Subject: Concrete floor trowelling robot for our rental fleet

Hello,

We rent building plant to flooring contractors. Power trowelling a fresh slab takes skilled people through the night, and they are hard to find. We want a battery-powered robot that trowels a slab on its own, which a site worker can take over by radio. We plan to add 20 a year.

It works on concrete that is just firm enough to walk on, so it must leave no tracks. One pass should finish a strip at least 1,200 mm wide with no untouched line inside it. The blades turn at 60 rpm in normal work. The operator must be able to set the blade angle from flat to at least 10 degrees, without tools.

On site it goes through doors with 850 mm clear width. In our vans it has a bay 1,600 mm long and 650 mm high. Four people must be able to lift it over a step, so 120 kg at most, ready to run.

Our charging stations are built for 48 V packs. They assume a mean draw of 810 W while trowelling and 3.5 hours on one charge. One person should swap the battery without tools and lift no more than 20 kg.

Expect cement slurry, grit and splashed water every shift, and rough handling by people who have never seen the machine before. It must stop when any side of it touches a person or a column, and also from a button on the machine and from the radio. The stop function has to reach PL d to ISO 13849-1.

We are aiming at a build cost of EUR 25,000 each, with any tooling spread over the first year's machines.

Regards,
Fleet engineering

The designer's answer:

**1. What the slab and the door ask**

The brief allows 120 kg. My design figure is 90 kg, but it could come to about 102 kg, so I size for 1,000 N. That is 125 N on each of eight blades. The worst case is one rotor standing on a single blade tip with half the weight, 500 N. At a friction of 0.4 and a mean radius of 0.235 m, the floor asks 0.4 × 1,000 × 0.235 = 94 Nm. I allow 115 Nm while steering.

**2. Moving without leaving a track**

Wheels would concentrate the weight and run over finished concrete. A flat blade spreads 125 N over about 0.04 m², or 3 kPa. So the robot stands only on its blades. Two rotors turn in opposite directions, and tilting them loads one side of each, so their friction no longer cancels and pushes the machine along.

**3. A 1,200 mm strip through an 850 mm door**

One rotor that fits the door sweeps about 800 mm and would spin the body. Two 720 mm rotors side by side fit. Set clear of each other they would leave an untrowelled line, so I put them 630 mm apart. The circles overlap by 90 mm and sweep 630 + 720 = 1,350 mm.

**4. One motor keeps the blades apart**

Overlapping blades must never lose step. Two motors would rely on software for that and need a second driver. One 1.2 kW motor and a 40:1 reducer turn a common shaft at up to 75 rpm. Two facing bevel heads reverse one rotor.
- The motor gives 3.82 × 40 × 0.92 = 141 Nm. The reducer is rated at 130 Nm.
- The slip clutch, set to 180 Nm, sits ahead of the common shaft, so slipping keeps the timing.
- Square yoke bores allow only quarter turns, and a quarter turn is one blade.

**5. Tilting a running rotor**

Each head hangs in a gimbal centred on the drive shaft, 252 mm up, and a telescopic double cardan joint follows it. The thin blade bends until the end of its bar, 285 mm out, takes the load; I allow for 0.32 m, so 500 × 0.32 = 160 Nm. Friction at the tip adds 0.4 × 500 × 0.252 = 50 Nm square to that, 168 Nm together. A servo on the axis gives 0.32 × 160 × 0.7 = 35.8 Nm, which is too little. An 18 mm crank and a longer lever multiply it:
- sideways: 100 mm lever, 35.8 × 100/18 = 199 Nm against 168;
- fore and aft: 115 mm lever, 229 Nm against about 168 + 64 = 232, because this servo also holds the head's drive torque, 0.4 × 500 × 0.32 = 64 Nm. That falls just short; a 15 mm crank would give 274 Nm.

A plate with an 81.2 mm round hole stops the 64 mm rotor tube at 5.3° in any direction. A square stop would allow full tilt on both axes at once, where the blades of the two rotors would meet.

**6. Setting the blade angle by hand**

Motorised pitch means two more actuators, and the price aim rules them out. A handwheel turns an M12 screw, which pushes a rod down through the hollow rotor shaft. A disc on the rod presses a 60 mm lever on each arm. The travel is 13.9 mm for 0 to 15°, eight turns. I allow 1,900 N on the screw, about 2.3 Nm at a thread friction of 0.15, or 27 N at the handle, 87 mm out. The thread locks itself. The push acts near the gimbal's centre, so tilting hardly changes the pitch.

**7. Arms that work in slurry**

With 500 N on the end of the blade's bar, an arm bends by 500 × (285 − 60) = 112 Nm at the hub. On 17.9 mm diameter that is about 200 MPa, too near the yield of mild steel, so the arms are 42CrMo4, which yields at about 750 MPa quenched and tempered. They are nickel plated and run in greased bronze bushes behind O-rings. Each blade is riveted flush to an aluminium bar, held by two M8 screws.

**8. A frame between two tilting heads**

Two 25 × 25 × 2 mm S355 tubes run the length. A tip load 635 mm from the middle puts 500 × 445/2 = 111 Nm into each rail at the stay holes, 190 mm out. That is about 140 MPa, or 280 if one rail takes it all, against a yield of 355. Fatigue at the rails' holes and welds, and in the arms at their bushes, must be worked out before release. Screw heads pass through the near wall and bear on the far one, so tightening doesn't crush the tube.

**9. Stopping at a touch, and seeing the slab**

A slotted aluminium ring carries a rubber contact edge all round. The edge's foot is glued into the slot, which holds it along its whole length. The edge, the stop button and the radio's two stop contacts act on a two-channel relay and two contactors in series, with no software in the path. A single radio contact would fall short of PL d, so the receiver is a bought unit rated for it, with a monitored contact in each channel. A 270° laser scanner looks over the battery lid. Its mast stands in the blind sector, at the front, so when the robot works alone its controller makes it travel back first, where the scanner sees.

**10. Energy for a shift**

810 W × 3.5 h = 2,835 Wh. A 48 V, 60 Ah pack holds 2,880 Wh. It sits on top, over the reducer, where one person can lift it out.

**Making it at 20 a year**

- Frame: sawn tube and laser-cut plate, welded in a jig and coated.
- Covers, deck, battery case and power box: 5052 sheet, cut and folded. No forming tools.
- Control box and lid: nylon powder printing with 4 mm walls. A mould would be charged to only 20 machines.
- Gimbal plates and bevel boxes: 6061, milled, or laser-cut and then bored.
- Shafts, pins and cranks: turned steel, ground where bearings or bushes need it.
- Ring: an extrusion bent in two halves.
- Blades: hard stainless strip, laser-cut, with the leading lip folded up.

**Bought**

Motor, reducer, cardan shafts, mitre gears, servos, bearings, seals, battery pack, scanner, safety relay and switches.

**Cables**

The 48 V gear sits in a gasketed box under the motor, with glands front and rear. Clips hold the servo cables above the cardan shafts. The last span to each fore servo bends with the gimbal.

**Assembly**

1. Weld and coat the frame; add stays and ring.
2. Fit reducer, motor, deck, power box and cardan shafts.
3. Build each head, gimbal and pitch bridge on the bench.
4. Set each unit on the rails by its ledge pins, slide it onto its cardan shaft and screw it tight. Then ream rails and cheeks together and pin them.
5. Fit hubs, pitch discs and arms; level the blades by their bolts.
6. Fit controls, covers, handwheels and battery.

**Service**

A worn blade comes off with two screws, but its bar is replaced too. Cheeks and rails, and trunnions and bevel boxes, stay matched pairs.

**Check against the brief**

- Width 850 mm: met, 766. Length 1,600 mm: met, 1,410. Height 650 mm: met, 574.
- 120 kg: met on the estimates of 90 and 102 kg; to be weighed. Lift by four people: not shown, as there are no handles and the contact edge is in the way.
- Strip of 1,200 mm without a gap: to be tested. Level rotors sweep 1,350 mm with 90 mm overlap, but while tilted to travel they press on one side, which may narrow the finished strip.
- No tracks: no wheels touch the slab; the finish is to be tested.
- 60 rpm: the drive reaches 75; holding speed while steering is to be tested. About 121 Nm reaches the rotors against 115, a thin margin that rests on a friction of 0.4; a higher one asks for a larger reducer and motor.
- Blade angle to 10° without tools: met, 0 to 15°.
- 48 V: met. 810 W and 3.5 hours: missed by the sum, level or travelling. At 60 rpm, 115 Nm takes 115 × 6.28/(0.92 × 0.93) = 844 W at the motor's shaft, with 0.93 for the heads. At a guessed 0.85 for motor and driver, and with about 30 W for the electronics, the pack has to give 844/0.85 + 30 = 1,023 W, plus the tilt servos' draw. Level, 94 Nm still takes 842 W. Even at 810 W the pack has under 2 % in hand, so an aged one will fall short; 1,023 W for 3.5 hours is 3,580 Wh, more than a new one holds.
- Battery under 20 kg, no tools: met by estimate, 15.5 kg with its case; two knobs and a plug nut.
- Slurry and water: seals, wipers and gaskets are in place; to be tested. So are knocks from rough handling, on ring, scanner and handwheels.
- Stop on contact: missed at foot height; the rest is to be tested. The edge stands 23 mm outside the level blade tips at the long sides, but only about 1 mm at the tilt stop with full pitch. It hangs about 70 mm above the slab, so even a level blade can reach the toe of a boot before the edge is pressed.
- Stop button and radio stop: both fitted; to be tested. PL d: to be validated, from the edges, the button and the radio to the contactors.
- Working alone, with radio takeover: equipment fitted; to be tested. The scanner can't see a 90° sector at the front, so alone the robot doesn't travel that way.
- EUR 25,000: not costed; parts, labour and tooling have to be priced first. One drive motor, hand-set pitch, folded covers and printed boxes serve it.
- Blade clearance: open. At full pitch and worst tilt, I estimate that the two rotors' blades pass only 10.5 mm apart. Backlash in a mitre gear alone is about 3 mm at a tip; work out the rest of the play and bending, and make the stop plate's hole smaller if they take too much. Check this on the first machine before it runs at speed.

**To do next**

None of these is in the model below yet, and all hold up its release.

1. Move the ring out and bring its contact edge down outside the blades, as far as the measured overrun asks, but clear of the slab when the blades lie flat. The door leaves 42 mm a side, less some play to pass; if that is too little, lower the travel speed.
2. Measure the draw, then enlarge the pack to the rear, over the motor and below the scanner's view; 3,580 Wh would bring it to about 15.5 × 3,580/2,880 = 19.3 kg, which leaves little for ageing and the servos. Its weight eats into the thin torque margins, so keep the whole machine within the 102 kg they are worked out for. Ask the buyer whether the charging stations can serve more than 810 W.
3. Shorten the fore servos' cranks to 15 mm, and add four lifting handles.

design.py (build123d, millimetres) builds the pieces and their assembly, and ends with product, the parts list, where each made piece names the folder of its shop programs. Its other words: bodies: what moves as one, the first standing still; joins: how the copies of a body hold; joints: a tree, each at 0 in the pose drawn; stops: copies that meet at the end of a range; loops: pins that close a linkage; couples: gears, screws, belts and cables; followers: pushed along until they touch; springs: their two ends; cables: drawn only; order: each copy with the way it comes from, and how far; show: about six seconds of the product at work; bends: pressed aside as the other moves; digs: goes into the ground; yearly: how many are made in a year; spec: the ratings, loads, sizes and flows of such a product; drives: what moves each axis; tools: tool points with their payload; tolerances: datums, sizes and fits that matter, by piece. Part 1 of 4:

FILE: design.py
"""Twin-rotor concrete floor trowelling robot. x runs along the machine, the control panel faces -y."""
import functools
import math
from collections import defaultdict
from typing import NamedTuple

from build123d import *


# ---------------------------------------------------------------- sizes
ROTOR_X = 315  # each rotor from the middle
PIVOT_Z = 252  # drive shaft and gimbal centres
TILT, TILT_STOP = 5, 5.3  # the controller's limit and the round stop's, in any direction
PHASE = {1: 37.5, -1: 7.5}  # first arm of the right and of the left rotor
PRESS = 0.04  # interference of pressed pins, bushes and keys
K5, K6 = 0.01, 0.015  # bearing seats on pins and on shafts, over size
N7 = 0.02  # bearing seats in light-alloy housings, under size
RUN = 0.05  # running and spigot clearance, off the shaft
NICKEL = 0.012  # plating on the journals that run near the slab
EDGE = 0.5  # lead-in chamfers
BRUSHED = 0.3  # edge break on cut pieces that neither the tumbler nor the mill takes
DOWEL, DOWEL_L = 6, 16  # ISO 2338, half in each piece
DOWEL_SLIP = 0.02  # where a dowel slides into a bought unit

# frame
TUBE, TUBE_WALL, TUBE_R = 25, 2, 3
RAIL_Y, RAIL_Z, RAIL_END = 102, 167, 483.5
RAIL_TOP = RAIL_Z + TUBE
RAIL_MID = RAIL_Z + TUBE / 2
RAIL_IN = RAIL_Y - TUBE / 2
RAIL_OUT = RAIL_Y + TUBE / 2
FOOT_X, FOOT_Y = 30, 40  # the reducer's feet
POST_X, POST_TOP, POST_BOLTS = 160, 342, (245, 325)
BASE_T, BASE_X, BASE_FRONT = 1.5, 176, -205
END_T, END_Y, END_TOP = 5, 118, 222
DECK_T = 2
DECK_X = 175  # half its length
DECK_TOP = 346
DECK_HEM = 225  # lower edge of its skirts
MOTOR_NOTCH = 46  # half the width
WINDOW_X, WINDOW_Y = (45, 149), 88  # service windows, shut by the battery
DECK_Y = RAIL_OUT + DECK_T

# bumper ring and stays
RING_X = 665  # centre line
RING_Y = 343
RING_R = 130  # corners of the centre line
RING = 30  # section
RING_TOP = 100
RING_MID = RING_TOP - RING / 2
SLOT = 8  # slot 8 profile
SLOT_LIP = 2
SLOT_WIDE = 16
SLOT_ROOM = 4  # height behind the lips
SLOT_DEEP = 9
RING_CORE = 6.8  # middle hole
EDGE_HIGH, EDGE_OUT = 26, 25  # its nose stays outside the blade tips, even at the tilt stop
CROSS_X, CROSS_T, CROSS_BAR = 190, 15, 16
STAY_T = 12
STAY_BAR = 21  # depth of the end stays
STAY_START = 425
STAY_KNEE = 578  # where they turn down
STAY_DROP = 124  # height where they stand upright
STAY_BOLTS = (440, 470)
LINK_BAR, LINK_SCREWS = 80, (-30, -12, 12, 30)

# covers
COVER_T = 1.5
COVER_IN = 206  # inner wall
COVER_OUT = 490  # outer wall
COVER_LOW = 168
COVER_TOP = 452
COVER_FOOT = 226  # half the depth below
COVER_CROWN = 167  # half the depth on top
COVER_SCREWS = [(y, z) for y in (-105, 105) for z in (179, 210)]
WHEEL_HOLE, SHAFT_NOTCH, SHAFT_NOTCH_TOP = 32, 100, 345

# battery
CASE_T = 1.5
CASE_X = 175  # half its length
CASE_TOP = 507
LID_FLANGE = 18
CASE_Y = DECK_Y
LID_SCREW_X = 123
LID_SCREW_Z = 496
BUFFER_Y = 97
BUFFER_Z = 466
PULL_W = 97
PULL_H = 62
PULL_Z = 470
PULL_SCREW = 42
PULL_CUP = (70, 32, 20)  # width, height, depth
PACK = (300, 216, 151)
PAD = (240, 20, 10)  # foam strips under the lid and on the walls, squeezed to 7
PAD_Y, PAD_Z = 90, 450
BUFFER_L = 25  # squeezed to 23.5
STRAP_X, STRAP_W, STRAP_T = 120, 30, 3  # they stand on the deck, so the battery's floor is flat
STRAP_Z, STRAP_FLARE = (312, 388), (7, 20)
KNOB_Z = 366
PEG_X, PEG_Y = 162, -70  # tapered pegs that place the case
PEG, PEG_TIP, PEG_H = 14, 4, 16
PLUG_X, PLUG_Z = 60, 400  # one polarised two-pole plug
PLUG_D, PLUG_NUT, PLUG_SUNK, PLUG_L = 20, 30, 10, 45

BOX_W = 200
BOX_H = 300
BOX_R = 8
BOX_WALL = 4
BOX_BACK = -121  # y of its back
BOX_DEEP = 119  # without the lid
BOX_LID = 19
GASKET, GASKET_FREE = 2, 3  # the gap that the lid's feet keep, and the foam in it
LID_FOOT = 9
LID_CLEAR = 4.8  # ISO 273 coarse, for M4: box and lid are sintered apart
O_RING = (8, 2)  # round each bolt, squeezed by a quarter
BOX_MID, BOX_TOP, BOX_RIM = RAIL_Z + BOX_H / 2, RAIL_Z + BOX_H, BOX_BACK - BOX_DEEP
PANEL_Y = BOX_RIM - GASKET - BOX_LID
BOX_CORNERS = [(i * (BOX_W / 2 - BOX_R), BOX_MID + j * (BOX_H / 2 - BOX_R)) for i in (-1, 1) for j in (-1, 1)]
BOX_BOLTS = [(x, z) for x in (-72, 72) for z in POST_BOLTS]
GLANDS, GLAND_Z = {"bus": -83, "supply": -58, "safety": 58, "stop": 83}, 208
GLAND_HOLE = 16.4  # M16
INSERTS = {4: (5.6, 6.4), 6: (8, 12.7)}  # hole and length of the heat-set inserts
STOP_AT = (62, 232)  # x and height on the panel
START_AT = (0, 292)
KNOB_AT = (-65, 292)
BREAKER_AT = (-68, 230)
DISPLAY_AT = (0, 230)
PANEL_HOLE = 22.3  # IEC 60947-5-1, 22 mm controls
BREAKER, BREAKER_SCREWS = (15, 25), [(0, -17), (0, 17)]
DISPLAY, DISPLAY_SCREWS = (54, 20), [(x, z) for x in (-33, 33) for z in (-13, 13)]
PLATE_Y = -131  # mounting plate
PLATE_T = 2
PLATE_W = 164
PLATE_Z = (232, 448)
PLATE_TOP_SCREWS = [(-72, 442), (72, 442)]
BOARD = (120, 90)
BOARD_T = 1.6
BOARD_Z = 392
BOARD_LIFT = 6  # standoffs
BOARD_SCREWS = [(i * (BOARD[0] / 2 - 5), j * (BOARD[1] / 2 - 5)) for i in (-1, 0, 1) for j in (-1, 1)]
SOCKETS = {"computer": (-45, -28), "bus": (-27, -28), "safety": (-8, -28), "gyro": (12, -28), "receiver": (29, -28), "supply": (45, -28),
           "knob": (-45, 28), "breaker": (-30, 28), "start": (-15, 28), "display": (0, 28), "scanner": (16, 28)}

# scanner stand
STAND = 102  # square base
STAND_T = 12
STAND_Y = -179
STAND_BOLT = 42
STAND_TOP, STAND_FRONT = BOX_TOP + STAND_T, STAND_Y - STAND / 2
MAST_W = 62
MAST_T = 12
MAST_H = 90
MAST_SLOT = (20, 41)
MAST_SCREW = 20
ROOF_W, ROOF_L, ROOF_T = 70, 106, 5
SCANNER = 60  # square body
SCANNER_Y = -170
SCANNER_SCREW = 20
GUARD_T = 3
GUARD_H = 42

# sealed power box, between the cross stays and under the motor
POWER_X = CROSS_X - CROSS_T / 2  # half its length
POWER_Y = (130, 262)
POWER_LOW, POWER_RIM = RAIL_Z - CROSS_BAR, 232
POWER_T, POWER_END_T, POWER_LID_T = 1.5, 2, 2
POWER_FLOOR = POWER_LOW + POWER_T
POWER_EAR = 16  # each end is screwed to its stay by two of these
RIM_T, RIM_OUT, RIM_IN = 4, 10, 8  # the lid's screws stay outside the seal
POWER_SEAL = 5  # width of the foam
RIM_SCREW_X = (-180, -60, 60, 180)
SERVO_GLANDS = (133, 108)  # fore and side servo, either side
REAR_GLANDS, REAR_GLAND_Z = {"front edge": -160, "motor": -40, "minus": 28, "plus": 53, "rear edge": 160}, 214

# bought electrical units: size, place, and half the distance between their two screws
POWER_UNITS = {"Motor driver": ((150, 100, 36), (-99, 192), 40), "Junction block": ((56, 44, 30), (7, 164), 14),
               "Safety relay": ((130, 44, 36), (107, 164), 14), "Converter": ((50, 60, 22), (4, 222), 22),
               "Main fuse": ((32, 60, 30), (49, 222), 22), "Contactor": ((46, 60, 40), (92, 222), 22)}
CONTACTOR_PITCH = 52  # two of them, in series
PLATE_UNITS = {"Computer": ((62, 92, 30), (-30, 288), 36), "Gyro": ((34, 40, 16), (38, 262), 14), "Receiver": ((50, 50, 28), (38, 314), 16)}
SOCKET_IN, SOCKET_ROW, SOCKET_DEEP = 9, 13, 3
CLIP_Z, CLIP_OFF, BRIDGE_CLIP = 316, 5.5, 45  # clips hold the servo cables above the cardan shafts

# main drive
REDUCER_X = 42.5  # half its width
REDUCER_Y = 60
INPUT_UP = 50  # the motor's axis above the drive shaft
REDUCER_TOP = 84
REDUCER_RIBS, RIB_T, RIB_H = range(32, 80, 11), 3, 9  # heights; with them its 50 to 60 W of loss warm it by about 35 K
MOTOR_Y = 80  # the motor's flange
SLEEVE_X = 46  # half the hollow shaft
MOTOR_FLANGE = 80  # IEC 80 mm servo flange
MOTOR_PILOT = 70
MOTOR_PCD = 90
MOTOR_SHAFT = 19
MOTOR_LONG = 165
OUTLET = 10  # the cable glands on the backs of motor and servos
REDUCER_RATIO = 40  # at a friction of 0.4 the floor asks 94 Nm level and 115 tilted; 121 reach the rotors
REDUCER_SHARE = 0.92  # efficiency
REDUCER_NM, SLIP_NM = 130, 180  # its rating, and the setting of its slip clutch
MOTOR_NM = 3.82  # rated torque
MOTOR_RPM = 3000
PEAK = 1.5  # the drivers' current limit, over the rated current
YOKE_D = 40  # DIN 808
YOKE_LONG = 41
YOKE_BORE = 20  # square: a quarter turn is one blade, so it can't go on out of time
YOKE_PLAY = 0.1  # off the shafts' squares; the set screws take it up
YOKE_DEEP = 24
FORK_LONG, SPLINE_SLEEVE, SPLINE_LONG = 26, 21, 27
CROSS_BLOCK = 20
SPLINE = 19  # hexagon, across flats; one corner is a master flat

# bevel head, measured from the gimbal's centre
MODULE = 3
TEETH = 24
FACE = 14  # width of the teeth
GEAR_BACK = -60  # from the cones' apex
GEAR_FRONT = -28
BACKLASH = 0.3
SHAFT = 25
SHAFT_TIP = -19  # from the cones' apex
SHAFT_ROOT = 1  # fillets at the rotor shaft's collar, the largest that a 30205 takes
SHIM = 2
NUT_T = 7
CASE_FACE = -62  # faces of the two cartridges
CASE_HALF = 53
CASE_BACK = 58  # the trunnion's face
CASE_BORE = 80
CASE_PCD = 94
FLANGE_T = 10
SPIGOT = 5
ROTOR_BEARING = TAPER_D, TAPER_T, CONE_W = 52, 16.25, 15  # ISO 355, 30205
TAPER_LOW = -104  # shoulder of the lower cup
SEAL_T, SEAL_SHAFT = 7, 32
TUBE_D, TUBE_END = 64, -129
INPUT_BEARING = INPUT_D, INPUT_W, _ = 47, 15, 15  # ISO 355, 32005
INPUT_LOW = -100  # back face of the outer cone
INPUT_END = -108
COLLAR_END = -110
RING_SEAT = -86  # shoulder of the gimbal bearing
BOX_GASKET_T, BOX_GAP = 2, 1.6  # washers keep the gap
BOX_LID_T, LID_HOLE, BOOT_H = 4, 72, 26
TRUNNION_PCD, TRUNNION_FLANGE, SQUARE = 52, 8, 22
SLINGER_D, SLINGER_T = 76, 1.5

# gimbal and tilt servos
PLATE = 12
GIMBAL_Y = 63  # half the inner width
GIMBAL_BAR = 20  # half the height of the side plates
GIMBAL_BOLT = 11
INNER_X = -98
OUTER_X = 74
PIN_D = 30  # ISO 15, 6906
PIN_SPIGOT = 20
PIN_SHOULDER = 34
PIN_BEARING = 47
PIN_BEARING_W = 9
BIG_BORE = 55  # ISO 15, 6811
BIG_BEARING = 72
CHEEK_SHIM = 0.5  # chosen from 0 to 1, to suit the welded frame
CHEEK_OUT = RAIL_IN - CHEEK_SHIM
CHEEK_Y = CHEEK_OUT - PLATE
CHEEK_FOOT = 55  # half widths
CHEEK_WAIST = 33
CHEEK_HEAD = 25
CHEEK_RELIEF = 8  # radius round the head of the lever plate's upper screw, at the tilt stop
CHEEK_BOLT, CHEEK_DOWEL, CHEEK_LEDGE = 24, 45, 32  # screws and fitted pins through the rail; pins that rest on it
RAIL_PIN, RAIL_PIN_L, LEDGE_PIN_L = 8, 35, 24
PIN_PILOT = 1.2  # the plain end of an ISO 8739 grooved pin
BRIDGE_Z = 169
BRIDGE_T = 15
BRIDGE_BOLT = 14
STOP_T, STOP_R = 6, 60  # the plate under the cheeks whose round hole stops the rotor tube
CRANK, CRANK_D, CRANK_PCD = 18, 52, 32  # throw, size, screws
FORE_LEVER = 115  # it holds 156 Nm from a blade tip and 63 Nm of drive torque, with 229
SIDE_LEVER = 100  # 160 Nm, with 199
LINK = 92
CRANK_GAP = 2
FORE_SERVO, SIDE_SERVO = (FORE_LEVER + CRANK, LINK), (SIDE_LEVER + CRANK, LINK)
SERVO_D, SERVO_LONG = 80, 76
SERVO_PILOT, SERVO_FLANGE = 50, 44  # the output flange runs in a crossed roller bearing of its own
SERVO_PCD = 68
SERVO_RATIO = 160
SERVO_NM = 0.32 * SERVO_RATIO * 0.7  # motor torque, ratio, efficiency
ROD_END, ROD_END_THREAD, BALL_W, BALL_WASHER = 36, 17, 12, 1.6  # ISO 12240-4, M8
LEVER_X = OUTER_X + PLATE + CRANK_GAP
CRANK_Z = PLATE + CRANK_GAP - BALL_WASHER  # the output flange, from the servo's face

# rotor
ARM_Z = 90  # above the floor
ARM_OFFSET = 22  # ahead of the radius
ARM_D = 18
ARM_IN = 15  # along the arm
ARM_OUT = 250
ARM_GROOVE, ARM_NECK = 21, 12  # for the keeper screw
ARM_FLAT = 6.5  # the holder's seat, from the arm's axis
HUB, HUB_H = 120, 56
HUB_ROOM = (108, 14)  # hollow below, for the shaft's nut
KEEPER_SUNK, GUIDE_AT = 6.5, (34, 0)
BUSH_D, BUSH_L, BUSH_FLANGE = 22, 30, 2
ARM_SEAL = (26, 3)  # an O-ring between hub and lever
LEVER_U = 62.2  # along the arm
LEVER_T = 10
LEVER_BACK, LEVER_DROP = 60, 54  # its pin lies that far behind and below the arm
COLLAR_D = 30
COLLAR_OUT = 100
COLLAR_PIN, COLLAR_PIN_U = 6, 88
HOLDER_U = 200  # its middle, along the arm
HOLDER_L = 100
HOLDER_T = 5
HOLDER_R = 7.5
HOLDER_TOP, HOLDER_FOOT = 10, 48
HOLDER_SCREWS = (-35, 0, 35)
BAR_W = 30
BAR_H = 15
BAR_U = (112, 285)  # it ends inside the ring, to whose height it rises at full tilt and pitch
BAR_V = 34  # ahead of the arm
BAR_SCREWS = (170, 230)
RIVET, RIVET_HEAD, RIVET_U = 5, 7, range(125, BAR_U[1], 30)  # flush on both sides
BLADE_T = 1.5
BLADE_DROP = 83  # below the arm
BLADE_IN = 105
BLADE_TIP, BLADE_CORNER, BLADE_HEEL_R = 360, 316, 45
BLADE_TRAIL = -108  # edges, from the arm
BLADE_LEAD = 56
LIP_U = (135, BAR_U[1])  # the raised leading edge
LIP_W = 15
LIP_ANGLE = 25
LIP_R = 6
BAR_Z = BLADE_T - BLADE_DROP
FOOT_Z = BAR_Z + BAR_H
PITCH_MAX = 15
PITCH = math.degrees(math.asin(ARM_Z / math.hypot(BLADE_DROP, BLADE_TRAIL)) - math.atan2(BLADE_DROP, -BLADE_TRAIL))  # trailing edges on the floor
DISC_D = 116  # it presses the four adjusting bolts down
DISC_T = 6
CUP_D, CUP_DEEP = 40, 30  # its boss slides on the rotor shaft, which keeps it square
CUP_SHAFT, CUP_BUSH, CUP_BUSH_L = 22, 25, 30
CUP_NECK, CUP_NECK_H = 34, 8  # it carries the wiper
WIPER_D, WIPER_T = 28, 4
COUPLER_ROOM = 8  # from the disc down to its nipple, for a grease gun's coupler
GUIDE_SCREW = (8, 40)  # it turns the disc with the hub
LEVER_PIN, LEVER_SPIGOT, LEVER_PIN_IN, LEVER_PIN_FLAT = 16, 14, 28, 6
TRIM_U, TRIM_TOP, TRIM_R = 38, -37, 12  # the bolt that levels each blade: place, top and crown


def disc_height(pitch):
    """Height of the adjusting bolts' crowns above the floor at that pitch."""
    return ARM_Z - LEVER_BACK * math.sin(math.radians(pitch)) + (TRIM_TOP - TRIM_R) * math.cos(math.radians(pitch)) + TRIM_R


ROD_UP, ROD_DOWN = disc_height(0) - disc_height(PITCH), disc_height(PITCH) - disc_height(PITCH_MAX)
HUB_TOP, HUB_LOW = ARM_Z + HUB_H / 2 - PIVOT_Z, ARM_Z - HUB_H / 2 - PIVOT_Z
HUB_NUT = HUB_LOW + HUB_ROOM[1]
DISC_TOP = disc_height(PITCH) + DISC_T - PIVOT_Z
SHAFT_LOW = HUB_LOW - 31.5

# pitch adjuster, measured from the gimbal's centre
ROD_D, ROD_SQUARE = 10, 7
ROD_HEAD_Z = 6
THRUST_Z = 12  # 51100 thrust bearing
THRUST_T = 9
CAP_TOP = 25
CAP_SEAT = 3  # depth of the bearing's seat
CAP_CROWN = 40  # the cap is domed and the plunger flat, so that the thrust stays near the rod's axis when the head tilts
SPRING_WIRE = 1.6
SPRING_D = 18
SPRING_COILS = 5
SPRING_FREE = 38  # fitted: 25
PLUNGER_D = 22
PLUNGER_STEM = 16
PLUNGER_Z = (104, 154)  # its head, from and to
GUIDE_PIN, GUIDE_PIN_L = 8, 24
GUIDE_PIN_Z = 112
GUIDE_LOW = 92
GUIDE_PCD = 41
GUIDE_SPIGOT = (32, 2)
SCREW_D = 12
SCREW_LEAD = 1.75
SCREW_TIP = 132
NEEDLE_D, NEEDLE_T = 26, 4  # AXK 1226 with its two washers
SCREW_COLLAR = (163, 167)  # from and to
SCREW_SQUARE = 9
BRIDGE_TOP = BRIDGE_Z + BRIDGE_T
DRAG_RING = (16, 2)  # an O-ring under the wheel, squeezed by a quarter: it brakes the wheel and keeps water out
WHEEL_D, WHEEL_STEP, WHEEL_DISH, WHEEL_HUB = 150, 141, 114, BRIDGE_TOP + 0.5
WHEEL_LOW = COVER_TOP - PIVOT_Z + 1.5
WHEEL_FLOOR, WHEEL_TOP = WHEEL_LOW + 3, WHEEL_LOW + 7
HANDLE_SCREWS, HANDLE_PIVOT, HANDLE_OUT = [(66, -5.5), (66, 5.5)], 87, 170

# ---------------------------------------------------------------- features that many pieces share
UP, DOWN, RIGHT, LEFT, BACK, FRONT = (0, 0, 1), (0, 0, -1), (1, 0, 0), (-1, 0, 0), (0, 1, 0), (0, -1, 0)
LOW = (Align.CENTER, Align.CENTER, Align.MIN)
COARSE = {2.5: 0.45, 3: 0.5, 4: 0.7, 5: 0.8, 6: 1, 8: 1.25, 10: 1.5, 12: 1.75}
TAP_DRILL = {2.5: 2.05, 3: 2.5, 4: 3.3, 5: 4.2, 6: 5, 8: 6.8, 10: 8.5, 12: 10.2}
CLEAR = {2.5: 2.9, 3: 3.4, 4: 4.5, 5: 5.5, 6: 6.6, 8: 9}
SINK = {4: 9, 5: 11.2}  # ISO 10642
RIVET_NUT = (7, 11.5)  # M5, flush head
CLINCH = {4: (5.4, 7.9, 2), 5: (6.4, 8.7, 2), 6: (8.7, 11, 4)}  # shank, body, height


class Bore(NamedTuple):
    """A hole from "at" along "way". kind: drill, tap, ream, or seat (milled, then bored to H7) and pocket (milled), both flat-bottomed."""
    at: tuple
    way: tuple
    d: float
    depth: float
    kind: str = "drill"
    blind: bool = False
    sink: float = 0

    @property
    def drilled(self):
        """Diameter and full depth that the drill leaves under a blind hole."""
        if self.kind == "tap":
            return TAP_DRILL[self.d], self.depth + 3 * COARSE[self.d]
        return (self.d - 0.2, self.depth + 0.55) if self.kind == "ream" else (self.d, self.depth)


class Turned(NamedTuple):
    """A round piece along z from "start". Steps: (diameter, up to z[, chamfer, or minus a radius]);
    grooves: (diameter, from, to); threads: (diameter, pitch, from, to); roots: (z, radius) of the fillet at a shoulder's foot."""
    start: float
    outer: list
    inner: list = ()
    grooves: list = ()
    threads: list = ()
    crown: float = 0
    roots: list = ()


class Folded(NamedTuple):
    """A sheet along x whose outer face runs through these (y, z) corners, turning left at each."""
    corners: list
    t: float
    r: float


def frame_at(point, z=UP, x=None):
    return Plane(origin=point, z_dir=z, x_dir=x).location


def ring_of(pcd, count=4, first=45):
    return [(pcd / 2 * math.cos(a), pcd / 2 * math.sin(a)) for a in (math.radians(first + 360 * k / count) for k in range(count))]


def through(points, d, t, kind="drill", sink=0):
    """Holes down through a plate that lies on z = 0."""
    return [Bore((x, y, t), DOWN, d, t, kind, sink=sink) for x, y in points]


def dowel_seat(at, way):
    """A blind reamed hole for half a dowel."""
    return Bore(at, way, DOWEL, DOWEL_L / 2 + 0.5, "ream", True)


def drill(bores):
    """Cuts the holes in the part that is being built."""
    for b in bores:
        with Locations(frame_at(b.at, b.way)):
            Cylinder(b.d / 2, b.depth, align=LOW, mode=Mode.SUBTRACT)
            if b.sink:
                Cone(b.sink / 2, b.d / 2, (b.sink - b.d) / 2, align=LOW, mode=Mode.SUBTRACT)
            if b.blind and b.kind in ("drill", "tap", "ream"):
                d, depth = b.drilled
                Cylinder(d / 2, depth, align=LOW, mode=Mode.SUBTRACT)
                with Locations((0, 0, depth)):
                    Cone(d / 2, 0, 0.3 * d, align=LOW, mode=Mode.SUBTRACT)


def contour(start, steps, side):
    """(radius, z, arc radius) along the outside (side 1) or the bore (side -1), with each proud corner broken."""
    points, z = [], start
    for k, (d, to, *edge) in enumerate(steps):
        edge, r = edge[0] if edge else EDGE, d / 2
        proud = [side * (d - steps[j][0]) / 2 if 0 <= j < len(steps) else 9 for j in (k - 1, k + 1)]
        a, b = (min(abs(edge), 0.6 * p) if p > 0.2 else 0 for p in proud)
        arc = lambda size: size if edge < 0 else 0
        points += [(r - side * a, z, 0), (r, z + a, arc(a))] if a else [(r, z, 0)]
        points += [(r, to - b, 0), (r - side * b, to, arc(b))] if b else [(r, to, 0)]
        z = to
    return points


def outside(spec):
    """A hollow arc has a negative radius."""
    points = contour(spec.start, spec.outer, 1)
    for z, radius in spec.roots:
        r, k = min((p[0], k) for k, p in enumerate(points) if p[1] == z)
        rises = points[k + 1][1] == z
        points[k:k + 1] = [(r, z - radius, 0), (r + radius, z, -radius)] if rises else [(r + radius, z, 0), (r, z + radius, -radius)]
    if spec.crown:
        r = spec.outer[0][0] / 2
        points[:2] = [(0, spec.start, 0), (r, spec.start + spec.crown - math.sqrt(spec.crown ** 2 - r ** 2), spec.crown)]
    return points


def half_section(spec):
    """The sketch that is revolved."""
    out, end = outside(spec), spec.outer[-1][1]
    bore = contour(spec.start, spec.inner, -1) if spec.inner else [(0, spec.start, 0), (0, end, 0)]
    loop = out + [(r, z, 0) for r, z, _ in bore[::-1]] + [out[0]]
    with BuildSketch(Plane.XZ) as sketch:
        with BuildLine():
            for a, b in zip(loop, loop[1:]):
                if math.dist(a[:2], b[:2]) > 1e-6:
                    RadiusArc(a[:2], b[:2], -b[2]) if b[2] else Line(a[:2], b[:2])
        make_face()
        for d, low, high in spec.grooves:
            with Locations((d / 2, low)):
                Rectangle(100, high - low, align=Align.MIN, mode=Mode.SUBTRACT)
    return sketch.sketch


def turned(spec, bores=(), keyways=(), squares=(), flat=None):
    """A round piece with its holes, its keyways (width, floor, from, to) on +x, its squares (size, from, to) and its flat (x, from, to)."""
    with BuildPart() as part:
        revolve(half_section(spec), Axis.Z)
        drill(bores)
        for width, floor, low, high in keyways:
            with BuildSketch(Plane.YZ.offset(floor)):
                with Locations((0, (low + high) / 2)):
                    SlotOverall(high - low, width, rotation=90)
            extrude(amount=20, mode=Mode.SUBTRACT)
        for size, low, high in squares:
            with BuildSketch(Plane.XY.offset(low)):
                Circle(size)
                Rectangle(size, size, mode=Mode.SUBTRACT)
            extrude(amount=high - low, mode=Mode.SUBTRACT)
        if flat:
            block(flat[0], 2 * flat[0], -2 * flat[0], 2 * flat[0], *flat[1:], Mode.SUBTRACT)
    return part.part


def bends(sheet):
    """For each corner: where the bend starts and ends on the outer face, its centre, and its angle."""
    found, points = [], [Vector(*p) for p in sheet.corners]
    for a, b, c in zip(points, points[1:], points[2:]):
        come, go = (b - a).normalized(), (c - b).normalized()
        angle, r = come.get_angle(go), sheet.r + sheet.t
        cut = r * math.tan(math.radians(angle / 2))
        found.append((b - come * cut, b + go * cut, b - come * cut + Vector(-come.Y, come.X) * r, angle))
    return found


def sheet_section(sheet, x):
    """The section of a folded sheet, at that x."""
    points, inner = [Vector(*p) for p in sheet.corners], sheet.r / (sheet.r + sheet.t)
    inward = lambda a, b: Vector(a.Y - b.Y, b.X - a.X).normalized() * sheet.t
    last, last_in = points[0], points[0] + inward(*points[:2])
    with BuildSketch(Plane.YZ.offset(x)) as sketch:
        with BuildLine():
            Line(last, last_in)
            for start, end, centre, _ in bends(sheet):
                Line(last, start)
                Line(last_in, centre + (start - centre) * inner)
                last, last_in = end, centre + (end - centre) * inner
                RadiusArc(start, end, -sheet.r - sheet.t)
                RadiusArc(centre + (start - centre) * inner, last_in, -sheet.r)
            Polyline(last, points[-1], points[-1] + inward(*points[-2:]), last_in)
        make_face()
    return sketch.sketch


def polygon(points, radius=0):
    with BuildSketch() as sketch:
        Polygon(*(points if sum(a[0] * b[1] - a[1] * b[0] for a, b in zip(points, points[1:] + points[:1])) > 0 else points[::-1]), align=None)
        if radius:
            fillet(sketch.vertices(), radius)
    return sketch.sketch


def two_eyes(first, second, apart):
    """The outline of a lever: two circles of these radii, and their tangents."""
    lean = math.asin((first - second) / apart)
    a, b = (first * math.sin(lean), first * math.cos(lean)), (apart + second * math.sin(lean), second * math.cos(lean))
    with BuildSketch() as sketch:
        with BuildLine():
            ThreePointArc(a, (-first, 0), (a[0], -a[1]))
            Line((a[0], -a[1]), (b[0], -b[1]))
            ThreePointArc((b[0], -b[1]), (apart + second, 0), b)
            Line(b, a)
        make_face()
    return sketch.sketch


def eared(corners, centre, r):
    """An outline through these corners, anticlockwise, that closes round an ear on its two tangents."""
    def touch(corner, side):
        angle = math.atan2(corner[1] - centre[1], corner[0] - centre[0]) + side * math.acos(r / math.dist(corner, centre))
        return centre[0] + r * math.cos(angle), centre[1] + r * math.sin(angle)

    start, end = touch(corners[0], -1), touch(corners[-1], 1)
    with BuildSketch() as sketch:
        with BuildLine():
            Polyline(start, *corners, end)
            TangentArc(end, start, tangent=Vector(end) - Vector(corners[-1]))
        make_face()
    return sketch.sketch


def plate(sketch, t, bores=(), edge=0):
    with BuildPart() as part:
        extrude(sketch, t, dir=UP)
        if edge:
            levels = part.edges().group_by(Axis.Z)
            chamfer(levels[0] + levels[-1], edge)
        drill(bores)
    return part.part


def washer(bore, outer, t):
    with BuildPart() as part:
        Cylinder(outer / 2, t, align=LOW)
        drill(through([(0, 0)], bore, t))
    return part.part


def rectangle(x0, x1, y0, y1, radius=0):
    return polygon([(x0, y0), (x1, y0), (x1, y1), (x0, y1)], radius)


def block(x0, x1, y0, y1, z0, z1, mode=Mode.ADD):
    with Locations((x0, y0, z0)):
        Box(x1 - x0, y1 - y0, z1 - z0, align=Align.MIN, mode=mode)


def rod(d, at, way, length, mode=Mode.ADD):
    with Locations(frame_at(at, way)):
        Cylinder(d / 2, length, align=LOW, mode=mode)


def box_tube(length, bores):
    with BuildPart() as part:
        with BuildSketch(Plane.YZ):
            RectangleRounded(TUBE, TUBE, TUBE_R)
            RectangleRounded(TUBE - 2 * TUBE_WALL, TUBE - 2 * TUBE_WALL, TUBE_R - TUBE_WALL, mode=Mode.SUBTRACT)
        extrude(amount=length / 2, both=True)
        drill(bores)
    return part.part


# ---------------------------------------------------------------- frame
def in_wall(places, side, d):
    """Holes in the tube's wall that looks toward "side"."""
    return [Bore((x, side[1] * TUBE / 2, side[2] * TUBE / 2), tuple(-v for v in side), d, TUBE_WALL) for x in places]


# a screw's head passes the near wall and bears on the far one, so that the tube isn't crushed
HEAD_HOLE = {6: 11, 8: 14}
STAY_SCREWS = [s * x for s in (-1, 1) for x in (CROSS_X, *STAY_BOLTS)]
CHEEK_SCREWS, CHEEK_DOWELS = ([s * ROTOR_X + i * x for s in (-1, 1) for i in (-1, 1)] for x in (CHEEK_BOLT, CHEEK_DOWEL))
RAIL_HOLES = (in_wall(STAY_SCREWS, UP, HEAD_HOLE[6]) + in_wall(STAY_SCREWS, DOWN, CLEAR[6])
              + in_wall(CHEEK_SCREWS, BACK, HEAD_HOLE[8]) + in_wall(CHEEK_SCREWS, FRONT, CLEAR[8]))
# drilled and reamed through rail and cheek together, once the cheek is screwed tight
RAIL_PIN_HOLES = [Bore((x, TUBE / 2, 0), FRONT, RAIL_PIN, TUBE, "ream") for x in CHEEK_DOWELS]
CROSS_TUBE_HOLES = in_wall([-FOOT_Y, FOOT_Y], DOWN, HEAD_HOLE[8]) + in_wall([-FOOT_Y, FOOT_Y], UP, CLEAR[8])
POST_MID = (RAIL_TOP + POST_TOP) / 2
POST_HOLES = in_wall([z - POST_MID for z in POST_BOLTS], BACK, RIVET_NUT[0])
FEET = [(i * FOOT_X, j * FOOT_Y) for i in (-1, 1) for j in (-1, 1)]


def unit_screws(units):
    return [(x, y + s * half) for _, (x, y), half in units for s in (-1, 1)]


def make_rail():
    return box_tube(2 * RAIL_END, RAIL_HOLES + RAIL_PIN_HOLES)


def make_cross_tube():
    return box_tube(2 * RAIL_IN, CROSS_TUBE_HOLES)


def make_post():
    return box_tube(POST_TOP - RAIL_TOP, POST_HOLES)


def make_base_plate(edge=BRUSHED):
    return plate(rectangle(-BASE_X, BASE_X, BASE_FRONT, RAIL_OUT, 4), BASE_T, through(FEET, HEAD_HOLE[8] + 1, BASE_T), edge)


END_PLATE_HOLES = through(COVER_SCREWS, 6, END_T, "tap")


def make_end_plate():
    with BuildPart() as part:
        extrude(rectangle(-END_Y, END_Y, RAIL_Z, END_TOP, 2), END_T)
        with BuildSketch():
            with Locations((0, (RAIL_Z + END_TOP) / 2)):
                SlotOverall(176, 34)
        extrude(amount=END_T, mode=Mode.SUBTRACT)
        drill(END_PLATE_HOLES)
    return part.part


POWER_BOLTS = [(y, POWER_LOW + POWER_EAR / 2) for y in (POWER_Y[0] - POWER_EAR / 2, POWER_Y[1] + POWER_EAR / 2)]
CROSS_STAY_HOLES = [b for s in (-1, 1) for b in (Bore((s * RAIL_Y, RAIL_Z, CROSS_T / 2), FRONT, 6, CROSS_BAR, "tap"),
                                                 Bore((s * RING_Y, RING_TOP, CROSS_T / 2), BACK, 6, 18, "tap", True))]
CROSS_STAY_HOLES += through(POWER_BOLTS, CLEAR[5], CROSS_T)


def make_cross_stay(edge=BRUSHED):
    out, inside = RING_Y + CROSS_BAR / 2, RING_Y - CROSS_BAR / 2
    half = [(out, RAIL_Z), (out, RING_TOP), (inside, RING_TOP), (inside, RAIL_Z - CROSS_BAR)]
    return plate(polygon(half + [(-y, z) for y, z in half[::-1]]), CROSS_T, CROSS_STAY_HOLES, edge)


STAY_END, STAY_LEG = RING_X - RING / 2, 18
END_STAY_HOLES = [Bore((x, RAIL_Z, STAY_T / 2), FRONT, 6, STAY_BAR, "tap")
                  for x in STAY_BOLTS] + [Bore((STAY_END - STAY_LEG, RING_MID, STAY_T / 2), RIGHT, CLEAR[6], STAY_LEG)]


def make_end_stay():
    low, foot = RAIL_Z - STAY_BAR, RING_TOP - RING
    corners = [(STAY_START, RAIL_Z), (STAY_KNEE, RAIL_Z), (STAY_END, STAY_DROP), (STAY_END, foot), (STAY_END - STAY_LEG, foot),
               (STAY_END - STAY_LEG, STAY_DROP - 12), (STAY_KNEE - 8, low), (STAY_START, low)]
    return plate(polygon(corners), STAY_T, END_STAY_HOLES)


def ring_outline():
    """The profile: slots in its top and both sides, and a closed underside."""
    h = RING / 2
    slot = [(SLOT / 2, h), (SLOT / 2, h - SLOT_LIP), (SLOT_WIDE / 2, h - SLOT_LIP), (SLOT_WIDE / 2, h - SLOT_LIP - SLOT_ROOM + 0.5),
            (SLOT / 2, h - SLOT_DEEP)]
    side = [(h, h - 1), (h - 1, h)] + slot + [(-a, b) for a, b in slot[::-1]]
    return [(b, -a) for a, b in side] + side + [(-b, a) for a, b in side] + [(-h, 1 - h), (1 - h, -h)]


RING_VOIDS = [[(-7, -13), (7, -13), (7, -10), (3, -6), (-3, -6), (-7, -10)], ring_of(RING_CORE, 8)]
RING_VOIDS += [[(i * x, j * y) for x, y in ((9.6, 9.6), (13.4, 9.6), (13.4, 13.4), (9.6, 13.4))] for i in (-1, 1) for j in (-1, 1)]
EDGE_LEAD_X = CROSS_X + CROSS_T / 2 + 2.5  # the contact edge's lead comes through the profile
RING_HOLES = [Bore((s * CROSS_X, -RING_Y, -RING / 2), UP, CLEAR[6], RING)
              for s in (-1, 1)] + [Bore((-EDGE_LEAD_X, RING / 2 - RING_Y, 0), FRONT, 6, RING)]
RING_START = Plane(origin=(-RING_X, 0, 0), x_dir=RIGHT, z_dir=FRONT)


def ring_path():
    with BuildLine() as line:
        FilletPolyline((-RING_X, 0), (-RING_X, -RING_Y), (RING_X, -RING_Y), (RING_X, 0), radius=RING_R)
    return line.wire()


def make_ring_half():
    with BuildPart() as part:
        with BuildSketch(RING_START):
            Polygon(*ring_outline(), align=None)
            for void in RING_VOIDS:
                add(polygon(void), mode=Mode.SUBTRACT)
        sweep(path=ring_path())
        drill(RING_HOLES)
    return part.part


def make_contact_edge():
    face, half, foot, nose = -RING / 2, EDGE_HIGH / 2, SLOT / 2 - 0.1, 6
    upper = [(face + 4, foot), (face, foot), (face, half), (face - 8, half)]
    with BuildPart() as part:
        with BuildSketch(RING_START):
            add(eared([(x, -y) for x, y in upper[::-1]] + upper, (face - EDGE_OUT + nose, -1), nose))
        sweep(path=ring_path())
    return part.part


def slot_bar(length, places):
    """A nut for the 8 mm slot; z = 0 is the profile's face."""
    wide, neck = SLOT_WIDE / 2 - 0.3, SLOT / 2 - 0.1
    half = [(neck, -0.4), (neck, -SLOT_LIP), (wide, -SLOT_LIP), (wide, -5.2), (neck + 0.7, -8)]
    with BuildPart() as part:
        extrude(Plane.YZ * polygon(half + [(-y, z) for y, z in half[::-1]]), length / 2, both=True)
        drill(slot_threads(places))
    return part.part


def slot_threads(places):
    return [Bore((x, 0, -0.4), DOWN, 6, 7.6, "tap") for x in places]


DECK = Folded([(DECK_Y, DECK_HEM), (DECK_Y, DECK_TOP), (-DECK_Y, DECK_TOP), (-DECK_Y, DECK_HEM)], DECK_T, DECK_T)


def make_deck():
    with BuildPart() as part:
        extrude(sheet_section(DECK, 0), DECK_X, both=True)
        block(-MOTOR_NOTCH, MOTOR_NOTCH, DECK_Y - 10, DECK_Y + 1, DECK_HEM - 1, DECK_TOP + 1, Mode.SUBTRACT)
        for s in (-1, 1):
            window = rectangle(*sorted(s * x for x in WINDOW_X), -WINDOW_Y, WINDOW_Y, 10)
            extrude(Pos(0, 0, DECK_TOP) * window, DECK_T, dir=DOWN, mode=Mode.SUBTRACT)
        drill([Bore((i * POST_X, j * DECK_Y, z), (0, -j, 0), CLEAR[5], DECK_T) for i in (-1, 1) for j in (-1, 1) for z in POST_BOLTS])
        drill([Bore((x, -DECK_Y, z), BACK, CLINCH[6][0], DECK_T) for x, z in BOX_BOLTS])
        drill([Bore((s * PEG_X, PEG_Y, DECK_TOP), DOWN, CLINCH[6][0], DECK_T) for s in (-1, 1)])
    return part.part


# ---------------------------------------------------------------- power box
POWER_TRAY = Folded([(POWER_Y[0], POWER_RIM), (POWER_Y[0], POWER_LOW), (POWER_Y[1], POWER_LOW), (POWER_Y[1], POWER_RIM)], POWER_T, POWER_T)
FRONT_GLANDS = [*GLANDS.values(), *(s * x for s in (-1, 1) for x in SERVO_GLANDS)]
CONTACTOR = POWER_UNITS["Contactor"]
POWER_PLACES = [*POWER_UNITS.items(), ("Contactor", (CONTACTOR[0], (CONTACTOR[1][0] + CONTACTOR_PITCH, CONTACTOR[1][1]), CONTACTOR[2]))]
POWER_SCREWS = unit_screws(unit for _, unit in POWER_PLACES)
RIM_SCREWS = [(x, y) for x in RIM_SCREW_X for y in (POWER_Y[0] - RIM_OUT / 2, POWER_Y[1] + RIM_OUT / 2)]
POWER_RIM_HOLES = through(RIM_SCREWS, 4, RIM_T, "tap")


def make_power_tray():
    with BuildPart() as part:
        extrude(sheet_section(POWER_TRAY, 0), POWER_X - POWER_END_T, both=True)
        drill([Bore((x, POWER_Y[0], GLAND_Z), BACK, GLAND_HOLE, POWER_T) for x in FRONT_GLANDS])
        drill([Bore((x, POWER_Y[1], REAR_GLAND_Z), FRONT, GLAND_HOLE, POWER_T) for x in REAR_GLANDS.values()])
        drill([Bore((x, y, POWER_LOW), UP, CLEAR[4], POWER_T) for x, y in POWER_SCREWS])
    return part.part


def make_power_end():
    (front, back), ear = POWER_Y, POWER_LOW + POWER_EAR
    corners = [(front - POWER_EAR, POWER_LOW), (back + POWER_EAR, POWER_LOW), (back + POWER_EAR, ear), (back, ear), (back, POWER_RIM),
               (front, POWER_RIM), (front, ear), (front - POWER_EAR, ear)]
    return plate(polygon(corners), POWER_END_T, through(POWER_BOLTS, CLINCH[5][0], POWER_END_T))


def power_outline(by, ends):
    """The box's outline, that much larger at its sides and at its ends."""
    return rectangle(-POWER_X - ends, POWER_X + ends, POWER_Y[0] - by, POWER_Y[1] + by, 4)


def power_frame(by, ends, t, bores=()):
    with BuildPart() as part:
        extrude(power_outline(by, ends), t)
        extrude(power_outline(-RIM_IN, -RIM_IN), t, mode=Mode.SUBTRACT)
        drill(bores)
    return part.part


def make_power_rim():
    return power_frame(RIM_OUT, RIM_T, RIM_T, POWER_RIM_HOLES)


def make_power_gasket():
    return power_frame(POWER_SEAL - RIM_IN, POWER_SEAL - RIM_IN, GASKET_FREE)


def make_power_lid():
    return plate(power_outline(RIM_OUT, RIM_T), POWER_LID_T, through(RIM_SCREWS, CLEAR[4], POWER_LID_T))


# ---------------------------------------------------------------- covers, about the rotor's axis
HOOD = Folded([(COVER_FOOT, COVER_LOW), (COVER_CROWN, COVER_TOP), (-COVER_CROWN, COVER_TOP), (-COVER_FOOT, COVER_LOW)], COVER_T, COVER_T)


def make_hood(edge=BRUSHED):
    with BuildPart() as part:
        extrude(sheet_section(HOOD, COVER_IN + COVER_T - ROTOR_X), COVER_OUT - COVER_IN - 2 * COVER_T, dir=RIGHT)
        if edge:  # its lower edges; the others are welded
            chamfer(part.edges().filter_by(Axis.X).sort_by(Axis.Z)[:4], edge)
        drill([Bore((0, 0, COVER_TOP), DOWN, WHEEL_HOLE, COVER_T)])
    return part.part


def wall_outline():
    with BuildSketch() as sketch:
        Polygon(*HOOD.corners, align=None)
        fillet(sketch.vertices().group_by(Axis.Y)[-1], 2 * COVER_T)
    return sketch.sketch


def make_outer_wall():
    return plate(wall_outline(), COVER_T, through(COVER_SCREWS, CLEAR[6], COVER_T))


def make_inner_wall():
    with BuildPart() as part:
        extrude(wall_outline(), COVER_T)
        with BuildSketch():  # rests on the rails, and passes the cardan shaft and the cables
            with Locations((0, COVER_LOW)):
                Rectangle(2 * RAIL_OUT + 4, 2 * (RAIL_TOP - COVER_LOW))
                RectangleRounded(2 * SHAFT_NOTCH, 2 * (SHAFT_NOTCH_TOP - COVER_LOW), 20)
        extrude(amount=COVER_T, mode=Mode.SUBTRACT)
    return part.part


# ---------------------------------------------------------------- battery case
CASE_IN, CASE_RIM, CASE_FLOOR = CASE_X - CASE_T, CASE_TOP - CASE_T, DECK_TOP + CASE_T
BATTERY_CASE = Folded([(-CASE_Y, CASE_RIM - 2), (-CASE_Y, DECK_TOP), (CASE_Y, DECK_TOP), (CASE_Y, CASE_RIM - 2)], CASE_T, CASE_T)
LID_Y = CASE_Y + CASE_T + 0.2
BATTERY_LID = Folded([(LID_Y, CASE_TOP - LID_FLANGE), (LID_Y, CASE_TOP), (-LID_Y, CASE_TOP), (-LID_Y, CASE_TOP - LID_FLANGE)], CASE_T, CASE_T)
LID_SCREWS = [(i * LID_SCREW_X, j) for i in (-1, 1) for j in (-1, 1)]


def make_battery_case():
    with BuildPart() as part:
        extrude(sheet_section(BATTERY_CASE, 0), CASE_IN, both=True)
        drill([Bore((x, j * CASE_Y, LID_SCREW_Z), (0, -j, 0), CLINCH[4][0], CASE_T) for x, j in LID_SCREWS])
        drill([Bore((s * PEG_X, PEG_Y, DECK_TOP), UP, PEG + 0.6, CASE_T) for s in (-1, 1)])
        drill([Bore((s * STRAP_X, CASE_Y, KNOB_Z), FRONT, CLINCH[6][0], CASE_T) for s in (-1, 1)])
        drill([Bore((PLUG_X, CASE_Y, PLUG_Z), FRONT, PLUG_NUT + 3, CASE_T)])
    return part.part


def make_battery_end():
    with BuildPart() as part:
        extrude(rectangle(-CASE_Y, CASE_Y, DECK_TOP, CASE_RIM, 2 * CASE_T), CASE_T)
        with BuildSketch():
            with Locations((0, PULL_Z)):
                RectangleRounded(PULL_CUP[0] + 1, PULL_CUP[1] + 1, 4)
        extrude(amount=CASE_T, mode=Mode.SUBTRACT)
        drill(through([(s * PULL_SCREW, PULL_Z) for s in (-1, 1)], CLEAR[4], CASE_T)
              + through([(s * BUFFER_Y, BUFFER_Z) for s in (-1, 1)], CLEAR[5], CASE_T))
    return part.part


def make_battery_lid(edge=BRUSHED):
    with BuildPart() as part:
        extrude(sheet_section(BATTERY_LID, 0), CASE_X + 1, both=True)
        if edge:
            cut = part.faces().filter_by(Plane.YZ) + part.faces().sort_by(Axis.Z)[:2]
            chamfer(cut.edges().filter_by(lambda e: e.length > CASE_T + edge), edge)
        drill([Bore((x, j * LID_Y, LID_SCREW_Z), (0, -j, 0), CLEAR[4], CASE_T) for x, j in LID_SCREWS])
    return part.part


STRAP = Folded([(CASE_Y + STRAP_FLARE[0], STRAP_Z[1] + STRAP_FLARE[1]), (CASE_Y, STRAP_Z[1]), (CASE_Y, STRAP_Z[0])], STRAP_T, STRAP_T)


def make_battery_strap():
    with BuildPart() as part:
        extrude(sheet_section(STRAP, 0), STRAP_W / 2, both=True)
        drill([Bore((0, CASE_Y, KNOB_Z), BACK, CLEAR[6] + 0.4, STRAP_T)])
    return part.part


def make_battery_peg():
    with BuildPart() as part:
        revolve(Plane.XZ * polygon([(0, -8), (2.4, -8), (3, -7.4), (3, 0), (PEG / 2, 0), (PEG / 2, 3), (PEG_TIP / 2, PEG_H), (0, PEG_H)]), Axis.Z)
        with BuildSketch(Plane.XY.offset(PEG_H)):
            RegularPolygon(1.5, 6, major_radius=False)
        extrude(amount=-6, mode=Mode.SUBTRACT)
    return part.part


def make_pack_pad():
    return plate(rectangle(-PAD[0] / 2, PAD[0] / 2, -PAD[1] / 2, PAD[1] / 2, 5), PAD[2])


PULL_THREADS = [Bore((s * PULL_SCREW, 0, 0), UP, 4, 5, "tap") for s in (-1, 1)]


def make_pull():
    w, h, deep = PULL_CUP
    with BuildPart() as part:
        extrude(rectangle(-PULL_W / 2, PULL_W / 2, -PULL_H / 2, PULL_H / 2, 6), 5)
        chamfer(part.edges().group_by(Axis.Z)[-1], 1.5)
        extrude(rectangle(-w / 2, w / 2, -h / 2, h / 2, 4), -deep)
        extrude(Pos(0, 0, 2 - deep) * rectangle(3 - w / 2, w / 2 - 3, 2 - h / 2, h / 2 - 6, 2), deep + 3, mode=Mode.SUBTRACT)
        drill(PULL_THREADS)
    return part.part


PLUG_AT = (PLUG_X, PACK[1] / 2, PLUG_Z - CASE_FLOOR)
PLUG_THREADS = [Bore(PLUG_AT, FRONT, PLUG_NUT, PLUG_SUNK, "tap")]


def plug_nose(play):
    """Round with one flat, so that it goes in one way only."""
    with BuildSketch(Plane.XY.offset(-PLUG_SUNK)) as sketch:
        Circle(PLUG_D / 2 + play)
        with Locations((PLUG_D / 2 - 2 + play, 0)):
            Rectangle(PLUG_D, PLUG_D, align=(Align.MIN, Align.CENTER), mode=Mode.SUBTRACT)
    return sketch.sketch


def make_pack():
    with BuildPart() as part:
        Box(*PACK, align=LOW)
        fillet(part.edges(), 5)
        drill(PLUG_THREADS)
        extrude(frame_at(PLUG_AT, BACK, UP) * plug_nose(0.1), 13, dir=FRONT, mode=Mode.SUBTRACT)
    return part.part

def make_battery_plug():
    with BuildPart() as part:
        revolve(half_section(Turned(-PLUG_SUNK, [(PLUG_NUT - 4, 2 - PLUG_SUNK, 0), (PLUG_D, PLUG_L, 1.5)])), Axis.Z)
        extrude(plug_nose(0), 12, dir=DOWN)
    return part.part


def make_plug_nut():
    with BuildPart() as part:
        revolve(half_section(Turned(2 - PLUG_SUNK, [(PLUG_NUT, 12), (PLUG_NUT + 8, 28, 1.5)], [(PLUG_D + 0.2, 28)])), Axis.Z)
        with Locations((0, 0, 12)), PolarLocations(PLUG_NUT / 2 + 5, 10):
            Cylinder(3, 16, align=LOW, mode=Mode.SUBTRACT)
    return part.part


BUFFER_THREAD = Bore((0, 0, 0), UP, 5, 9, "tap")


def make_buffer():
    return turned(Turned(0, [(20, BUFFER_L, 1)]), [BUFFER_THREAD])


def make_star_knob():
    with BuildPart() as part:
        revolve(half_section(Turned(-10, [(6, 0), (14, 10), (32, 20, 2)])), Axis.Z)
        with Locations((0, 0, 10)), PolarLocations(18, 6):
            Cylinder(5, 10, align=LOW, mode=Mode.SUBTRACT)
    return part.part


# ---------------------------------------------------------------- control box; z points out of the panel, y is the height
STAND_BOLTS = [(i * STAND_BOLT, STAND_Y + j * STAND_BOLT) for i in (-1, 1) for j in (-1, 1)]
PLATE_LIFT, BOX_FEET = BOX_BACK - PLATE_Y, -DECK_Y - BOX_BACK
CABLE_HOLE, GROMMET, O_RING_SUNK = 12, 8, 0.75 * O_RING[1]


def box_outline():
    return rectangle(-BOX_W / 2, BOX_W / 2, RAIL_Z, BOX_TOP, BOX_R)


def box_room():
    with BuildSketch() as sketch:
        with Locations((0, BOX_MID)):
            Rectangle(BOX_W - 2 * BOX_WALL, BOX_H - 2 * BOX_WALL)
        with Locations(*BOX_CORNERS):
            RectangleRounded(2 * BOX_R, 2 * BOX_R, 4, mode=Mode.SUBTRACT)
    return sketch.sketch


def make_control_box():
    with BuildPart() as part:
        extrude(box_outline(), BOX_DEEP)
        extrude(Pos(0, 0, BOX_WALL) * box_room(), BOX_DEEP, mode=Mode.SUBTRACT)
        for x, z in BOX_BOLTS:
            rod(18, (x, z, -BOX_FEET), UP, BOX_FEET + PLATE_LIFT)
            rod(CLEAR[6], (x, z, -BOX_FEET), UP, BOX_FEET + PLATE_LIFT, Mode.SUBTRACT)
            rod(O_RING[0] + 2.3 * O_RING[1], (x, z, -BOX_FEET), UP, O_RING_SUNK, Mode.SUBTRACT)
        for x, z in PLATE_TOP_SCREWS:
            rod(12, (x, z, 0), UP, PLATE_LIFT)
            rod(INSERTS[4][0], (x, z, PLATE_LIFT), DOWN, INSERTS[4][1] + 1.5, Mode.SUBTRACT)
        drill([Bore((x, z, BOX_DEEP), DOWN, INSERTS[4][0], 12, "pocket") for x, z in BOX_CORNERS])
        drill(through([(x, GLAND_Z) for x in GLANDS.values()], GLAND_HOLE, BOX_WALL))
        for x, y in STAND_BOLTS:  # blind bosses, so that no water follows the screws
            rod(16, (x, BOX_TOP, BOX_BACK - y), FRONT, INSERTS[6][1] + 4.3)
            rod(INSERTS[6][0], (x, BOX_TOP, BOX_BACK - y), FRONT, INSERTS[6][1] + 1.8, Mode.SUBTRACT)
        drill([Bore((0, BOX_TOP, BOX_BACK - SCANNER_Y), FRONT, GROMMET, BOX_WALL)])
    return part.part


def make_lid_gasket():
    with BuildPart() as part:
        extrude(box_outline(), GASKET_FREE)
        extrude(box_room(), GASKET_FREE, mode=Mode.SUBTRACT)
        drill(through(BOX_CORNERS, LID_FOOT + 0.6, GASKET_FREE))
    return part.part


def around(at, offsets):
    return [(at[0] + x, at[1] + y) for x, y in offsets]


LID_SEAT = BOX_LID - 6


def make_control_lid():
    with BuildPart() as part:
        extrude(box_outline(), BOX_LID)
        chamfer(part.edges().group_by(Axis.Z)[-1], 1)
        extrude(box_room(), BOX_LID - BOX_WALL, mode=Mode.SUBTRACT)
        with BuildSketch(Plane.XY.offset(BOX_LID - 1.5)):  # stepped corners round the screw bosses
            with Locations(*BOX_CORNERS):
                Circle(20)
                Circle(18, mode=Mode.SUBTRACT)
                Circle(14)
                Circle(BOX_R - 0.5, mode=Mode.SUBTRACT)
        extrude(amount=1.5, mode=Mode.SUBTRACT)
        for x, z in BOX_CORNERS:
            rod(LID_FOOT, (x, z, 0), DOWN, GASKET)
            drill([Bore((x, z, BOX_LID), DOWN, LID_CLEAR, BOX_LID + GASKET), Bore((x, z, BOX_LID), DOWN, 10, BOX_LID - LID_SEAT, "pocket")])
        drill(through([STOP_AT, START_AT, KNOB_AT], PANEL_HOLE, BOX_LID))
        drill(through(around(BREAKER_AT, BREAKER_SCREWS), CLEAR[3], BOX_LID) + through(around(DISPLAY_AT, DISPLAY_SCREWS), CLEAR[2.5], BOX_LID))
        for at, (w, h) in ((BREAKER_AT, BREAKER), (DISPLAY_AT, DISPLAY)):
            with Locations((*at, 0)):
                Box(w + 0.8, h + 0.8, BOX_LID, align=LOW, mode=Mode.SUBTRACT)
    return part.part


def make_mounting_plate():
    bores = (through(BOX_BOLTS, CLEAR[6], PLATE_T) + through(PLATE_TOP_SCREWS, CLEAR[4], PLATE_T)
             + through(unit_screws(PLATE_UNITS.values()), CLEAR[4], PLATE_T)
             + through(around((0, BOARD_Z), BOARD_SCREWS), 4.2, PLATE_T))
    return plate(rectangle(-PLATE_W / 2, PLATE_W / 2, *PLATE_Z, 4), PLATE_T, bores)


def make_control_board():
    return plate(rectangle(-BOARD[0] / 2, BOARD[0] / 2, -BOARD[1] / 2, BOARD[1] / 2), BOARD_T, through(BOARD_SCREWS, 3.2, BOARD_T))


def unit_threads(half):
    return [Bore((0, s * half, 0), UP, 4, 8, "tap") for s in (-1, 1)]


def make_unit(size, half, fins=0, rows=1):
    """An enclosed electrical unit with rows of keyed sockets on its top; it is screwed on from behind."""
    w, l, h = size
    with BuildPart() as part:
        extrude(rectangle(-w / 2, w / 2, -l / 2, l / 2, 2), h - 6)
        for y in (SOCKET_ROW * k + SOCKET_IN - l / 2 for k in range(rows)):
            block(2 - w / 2, w / 2 - 2, y - 6, y + 6, h - 6, h)
            block(3.5 - w / 2, w / 2 - 3.5, y - 4.6, y + 4.6, h - SOCKET_DEEP, h, Mode.SUBTRACT)
        for k in range(fins):
            x = 4 - w / 2 + k * (w - 10) / (fins - 1)
            block(x, x + 2, 22 - l / 2, l / 2 - 3, h - 6, h)
        drill(unit_threads(half))
    return part.part


def make_stop_switch():
    return turned(Turned(-42, [(21, -16), (22, 0), (36, 15, 2)]), [Bore((0, 0, 15), DOWN, 14, 8, "pocket")])


def make_stop_button():
    return turned(Turned(7, [(14, 19), (40, 31, -4)]))


def make_start_switch():
    return turned(Turned(-30, [(21, -14), (22, 0), (25, 3)]), [Bore((0, 0, 3), DOWN, 19, 6, "pocket")])


def make_start_button():
    return turned(Turned(-3, [(19, 3.5)]))


def make_speed_knob():
    with BuildPart() as part:
        revolve(half_section(Turned(-30, [(21, -14), (22, 0), (25, 3), (21, 20, 1.5)])), Axis.Z)
        with Locations((0, 0, 17)):
            Box(22, 3, 3, align=LOW, mode=Mode.SUBTRACT)
            Box(3, 22, 3, align=LOW, mode=Mode.SUBTRACT)
    return part.part


BREAKER_THREADS = [Bore((x, y, -BOX_WALL), DOWN, 3, 6, "tap") for x, y in BREAKER_SCREWS]
DISPLAY_THREADS = [Bore((x, y, -BOX_WALL), DOWN, 2.5, 6, "tap") for x, y in DISPLAY_SCREWS]


def make_breaker():
    w, h = BREAKER
    with BuildPart() as part:
        block(-10, 10, -22, 22, -42, -BOX_WALL)
        block(-w / 2, w / 2, -h / 2, h / 2, -BOX_WALL, 2)
        extrude(Plane.YZ * polygon([(-10, 2), (10, 2), (10, 3), (0, 4), (-10, 7)]), w / 2 - 2, both=True)
        drill(BREAKER_THREADS)
    return part.part


def make_display():
    w, h = DISPLAY
    with BuildPart() as part:
        block(-37, 37, -17, 17, -20, -BOX_WALL)
        block(-w / 2, w / 2, -h / 2, h / 2, -BOX_WALL, 0)
        drill(DISPLAY_THREADS)
    return part.part


def make_gland():
    with BuildPart() as part:
        revolve(half_section(Turned(-8, [(16, 0), (15.2, 5.5), (21.2, 25, 2.5)], [(9, 25, 0)])), Axis.Z)
        with BuildSketch():
            RegularPolygon(9.5, 6, major_radius=False)
            Circle(4.5, mode=Mode.SUBTRACT)
        extrude(amount=3.5)
    return part.part


# ---------------------------------------------------------------- scanner stand
MAST_Y = STAND_FRONT + MAST_T / 2
MAST_SCREWS = [(s * MAST_SCREW, MAST_Y) for s in (-1, 1)]
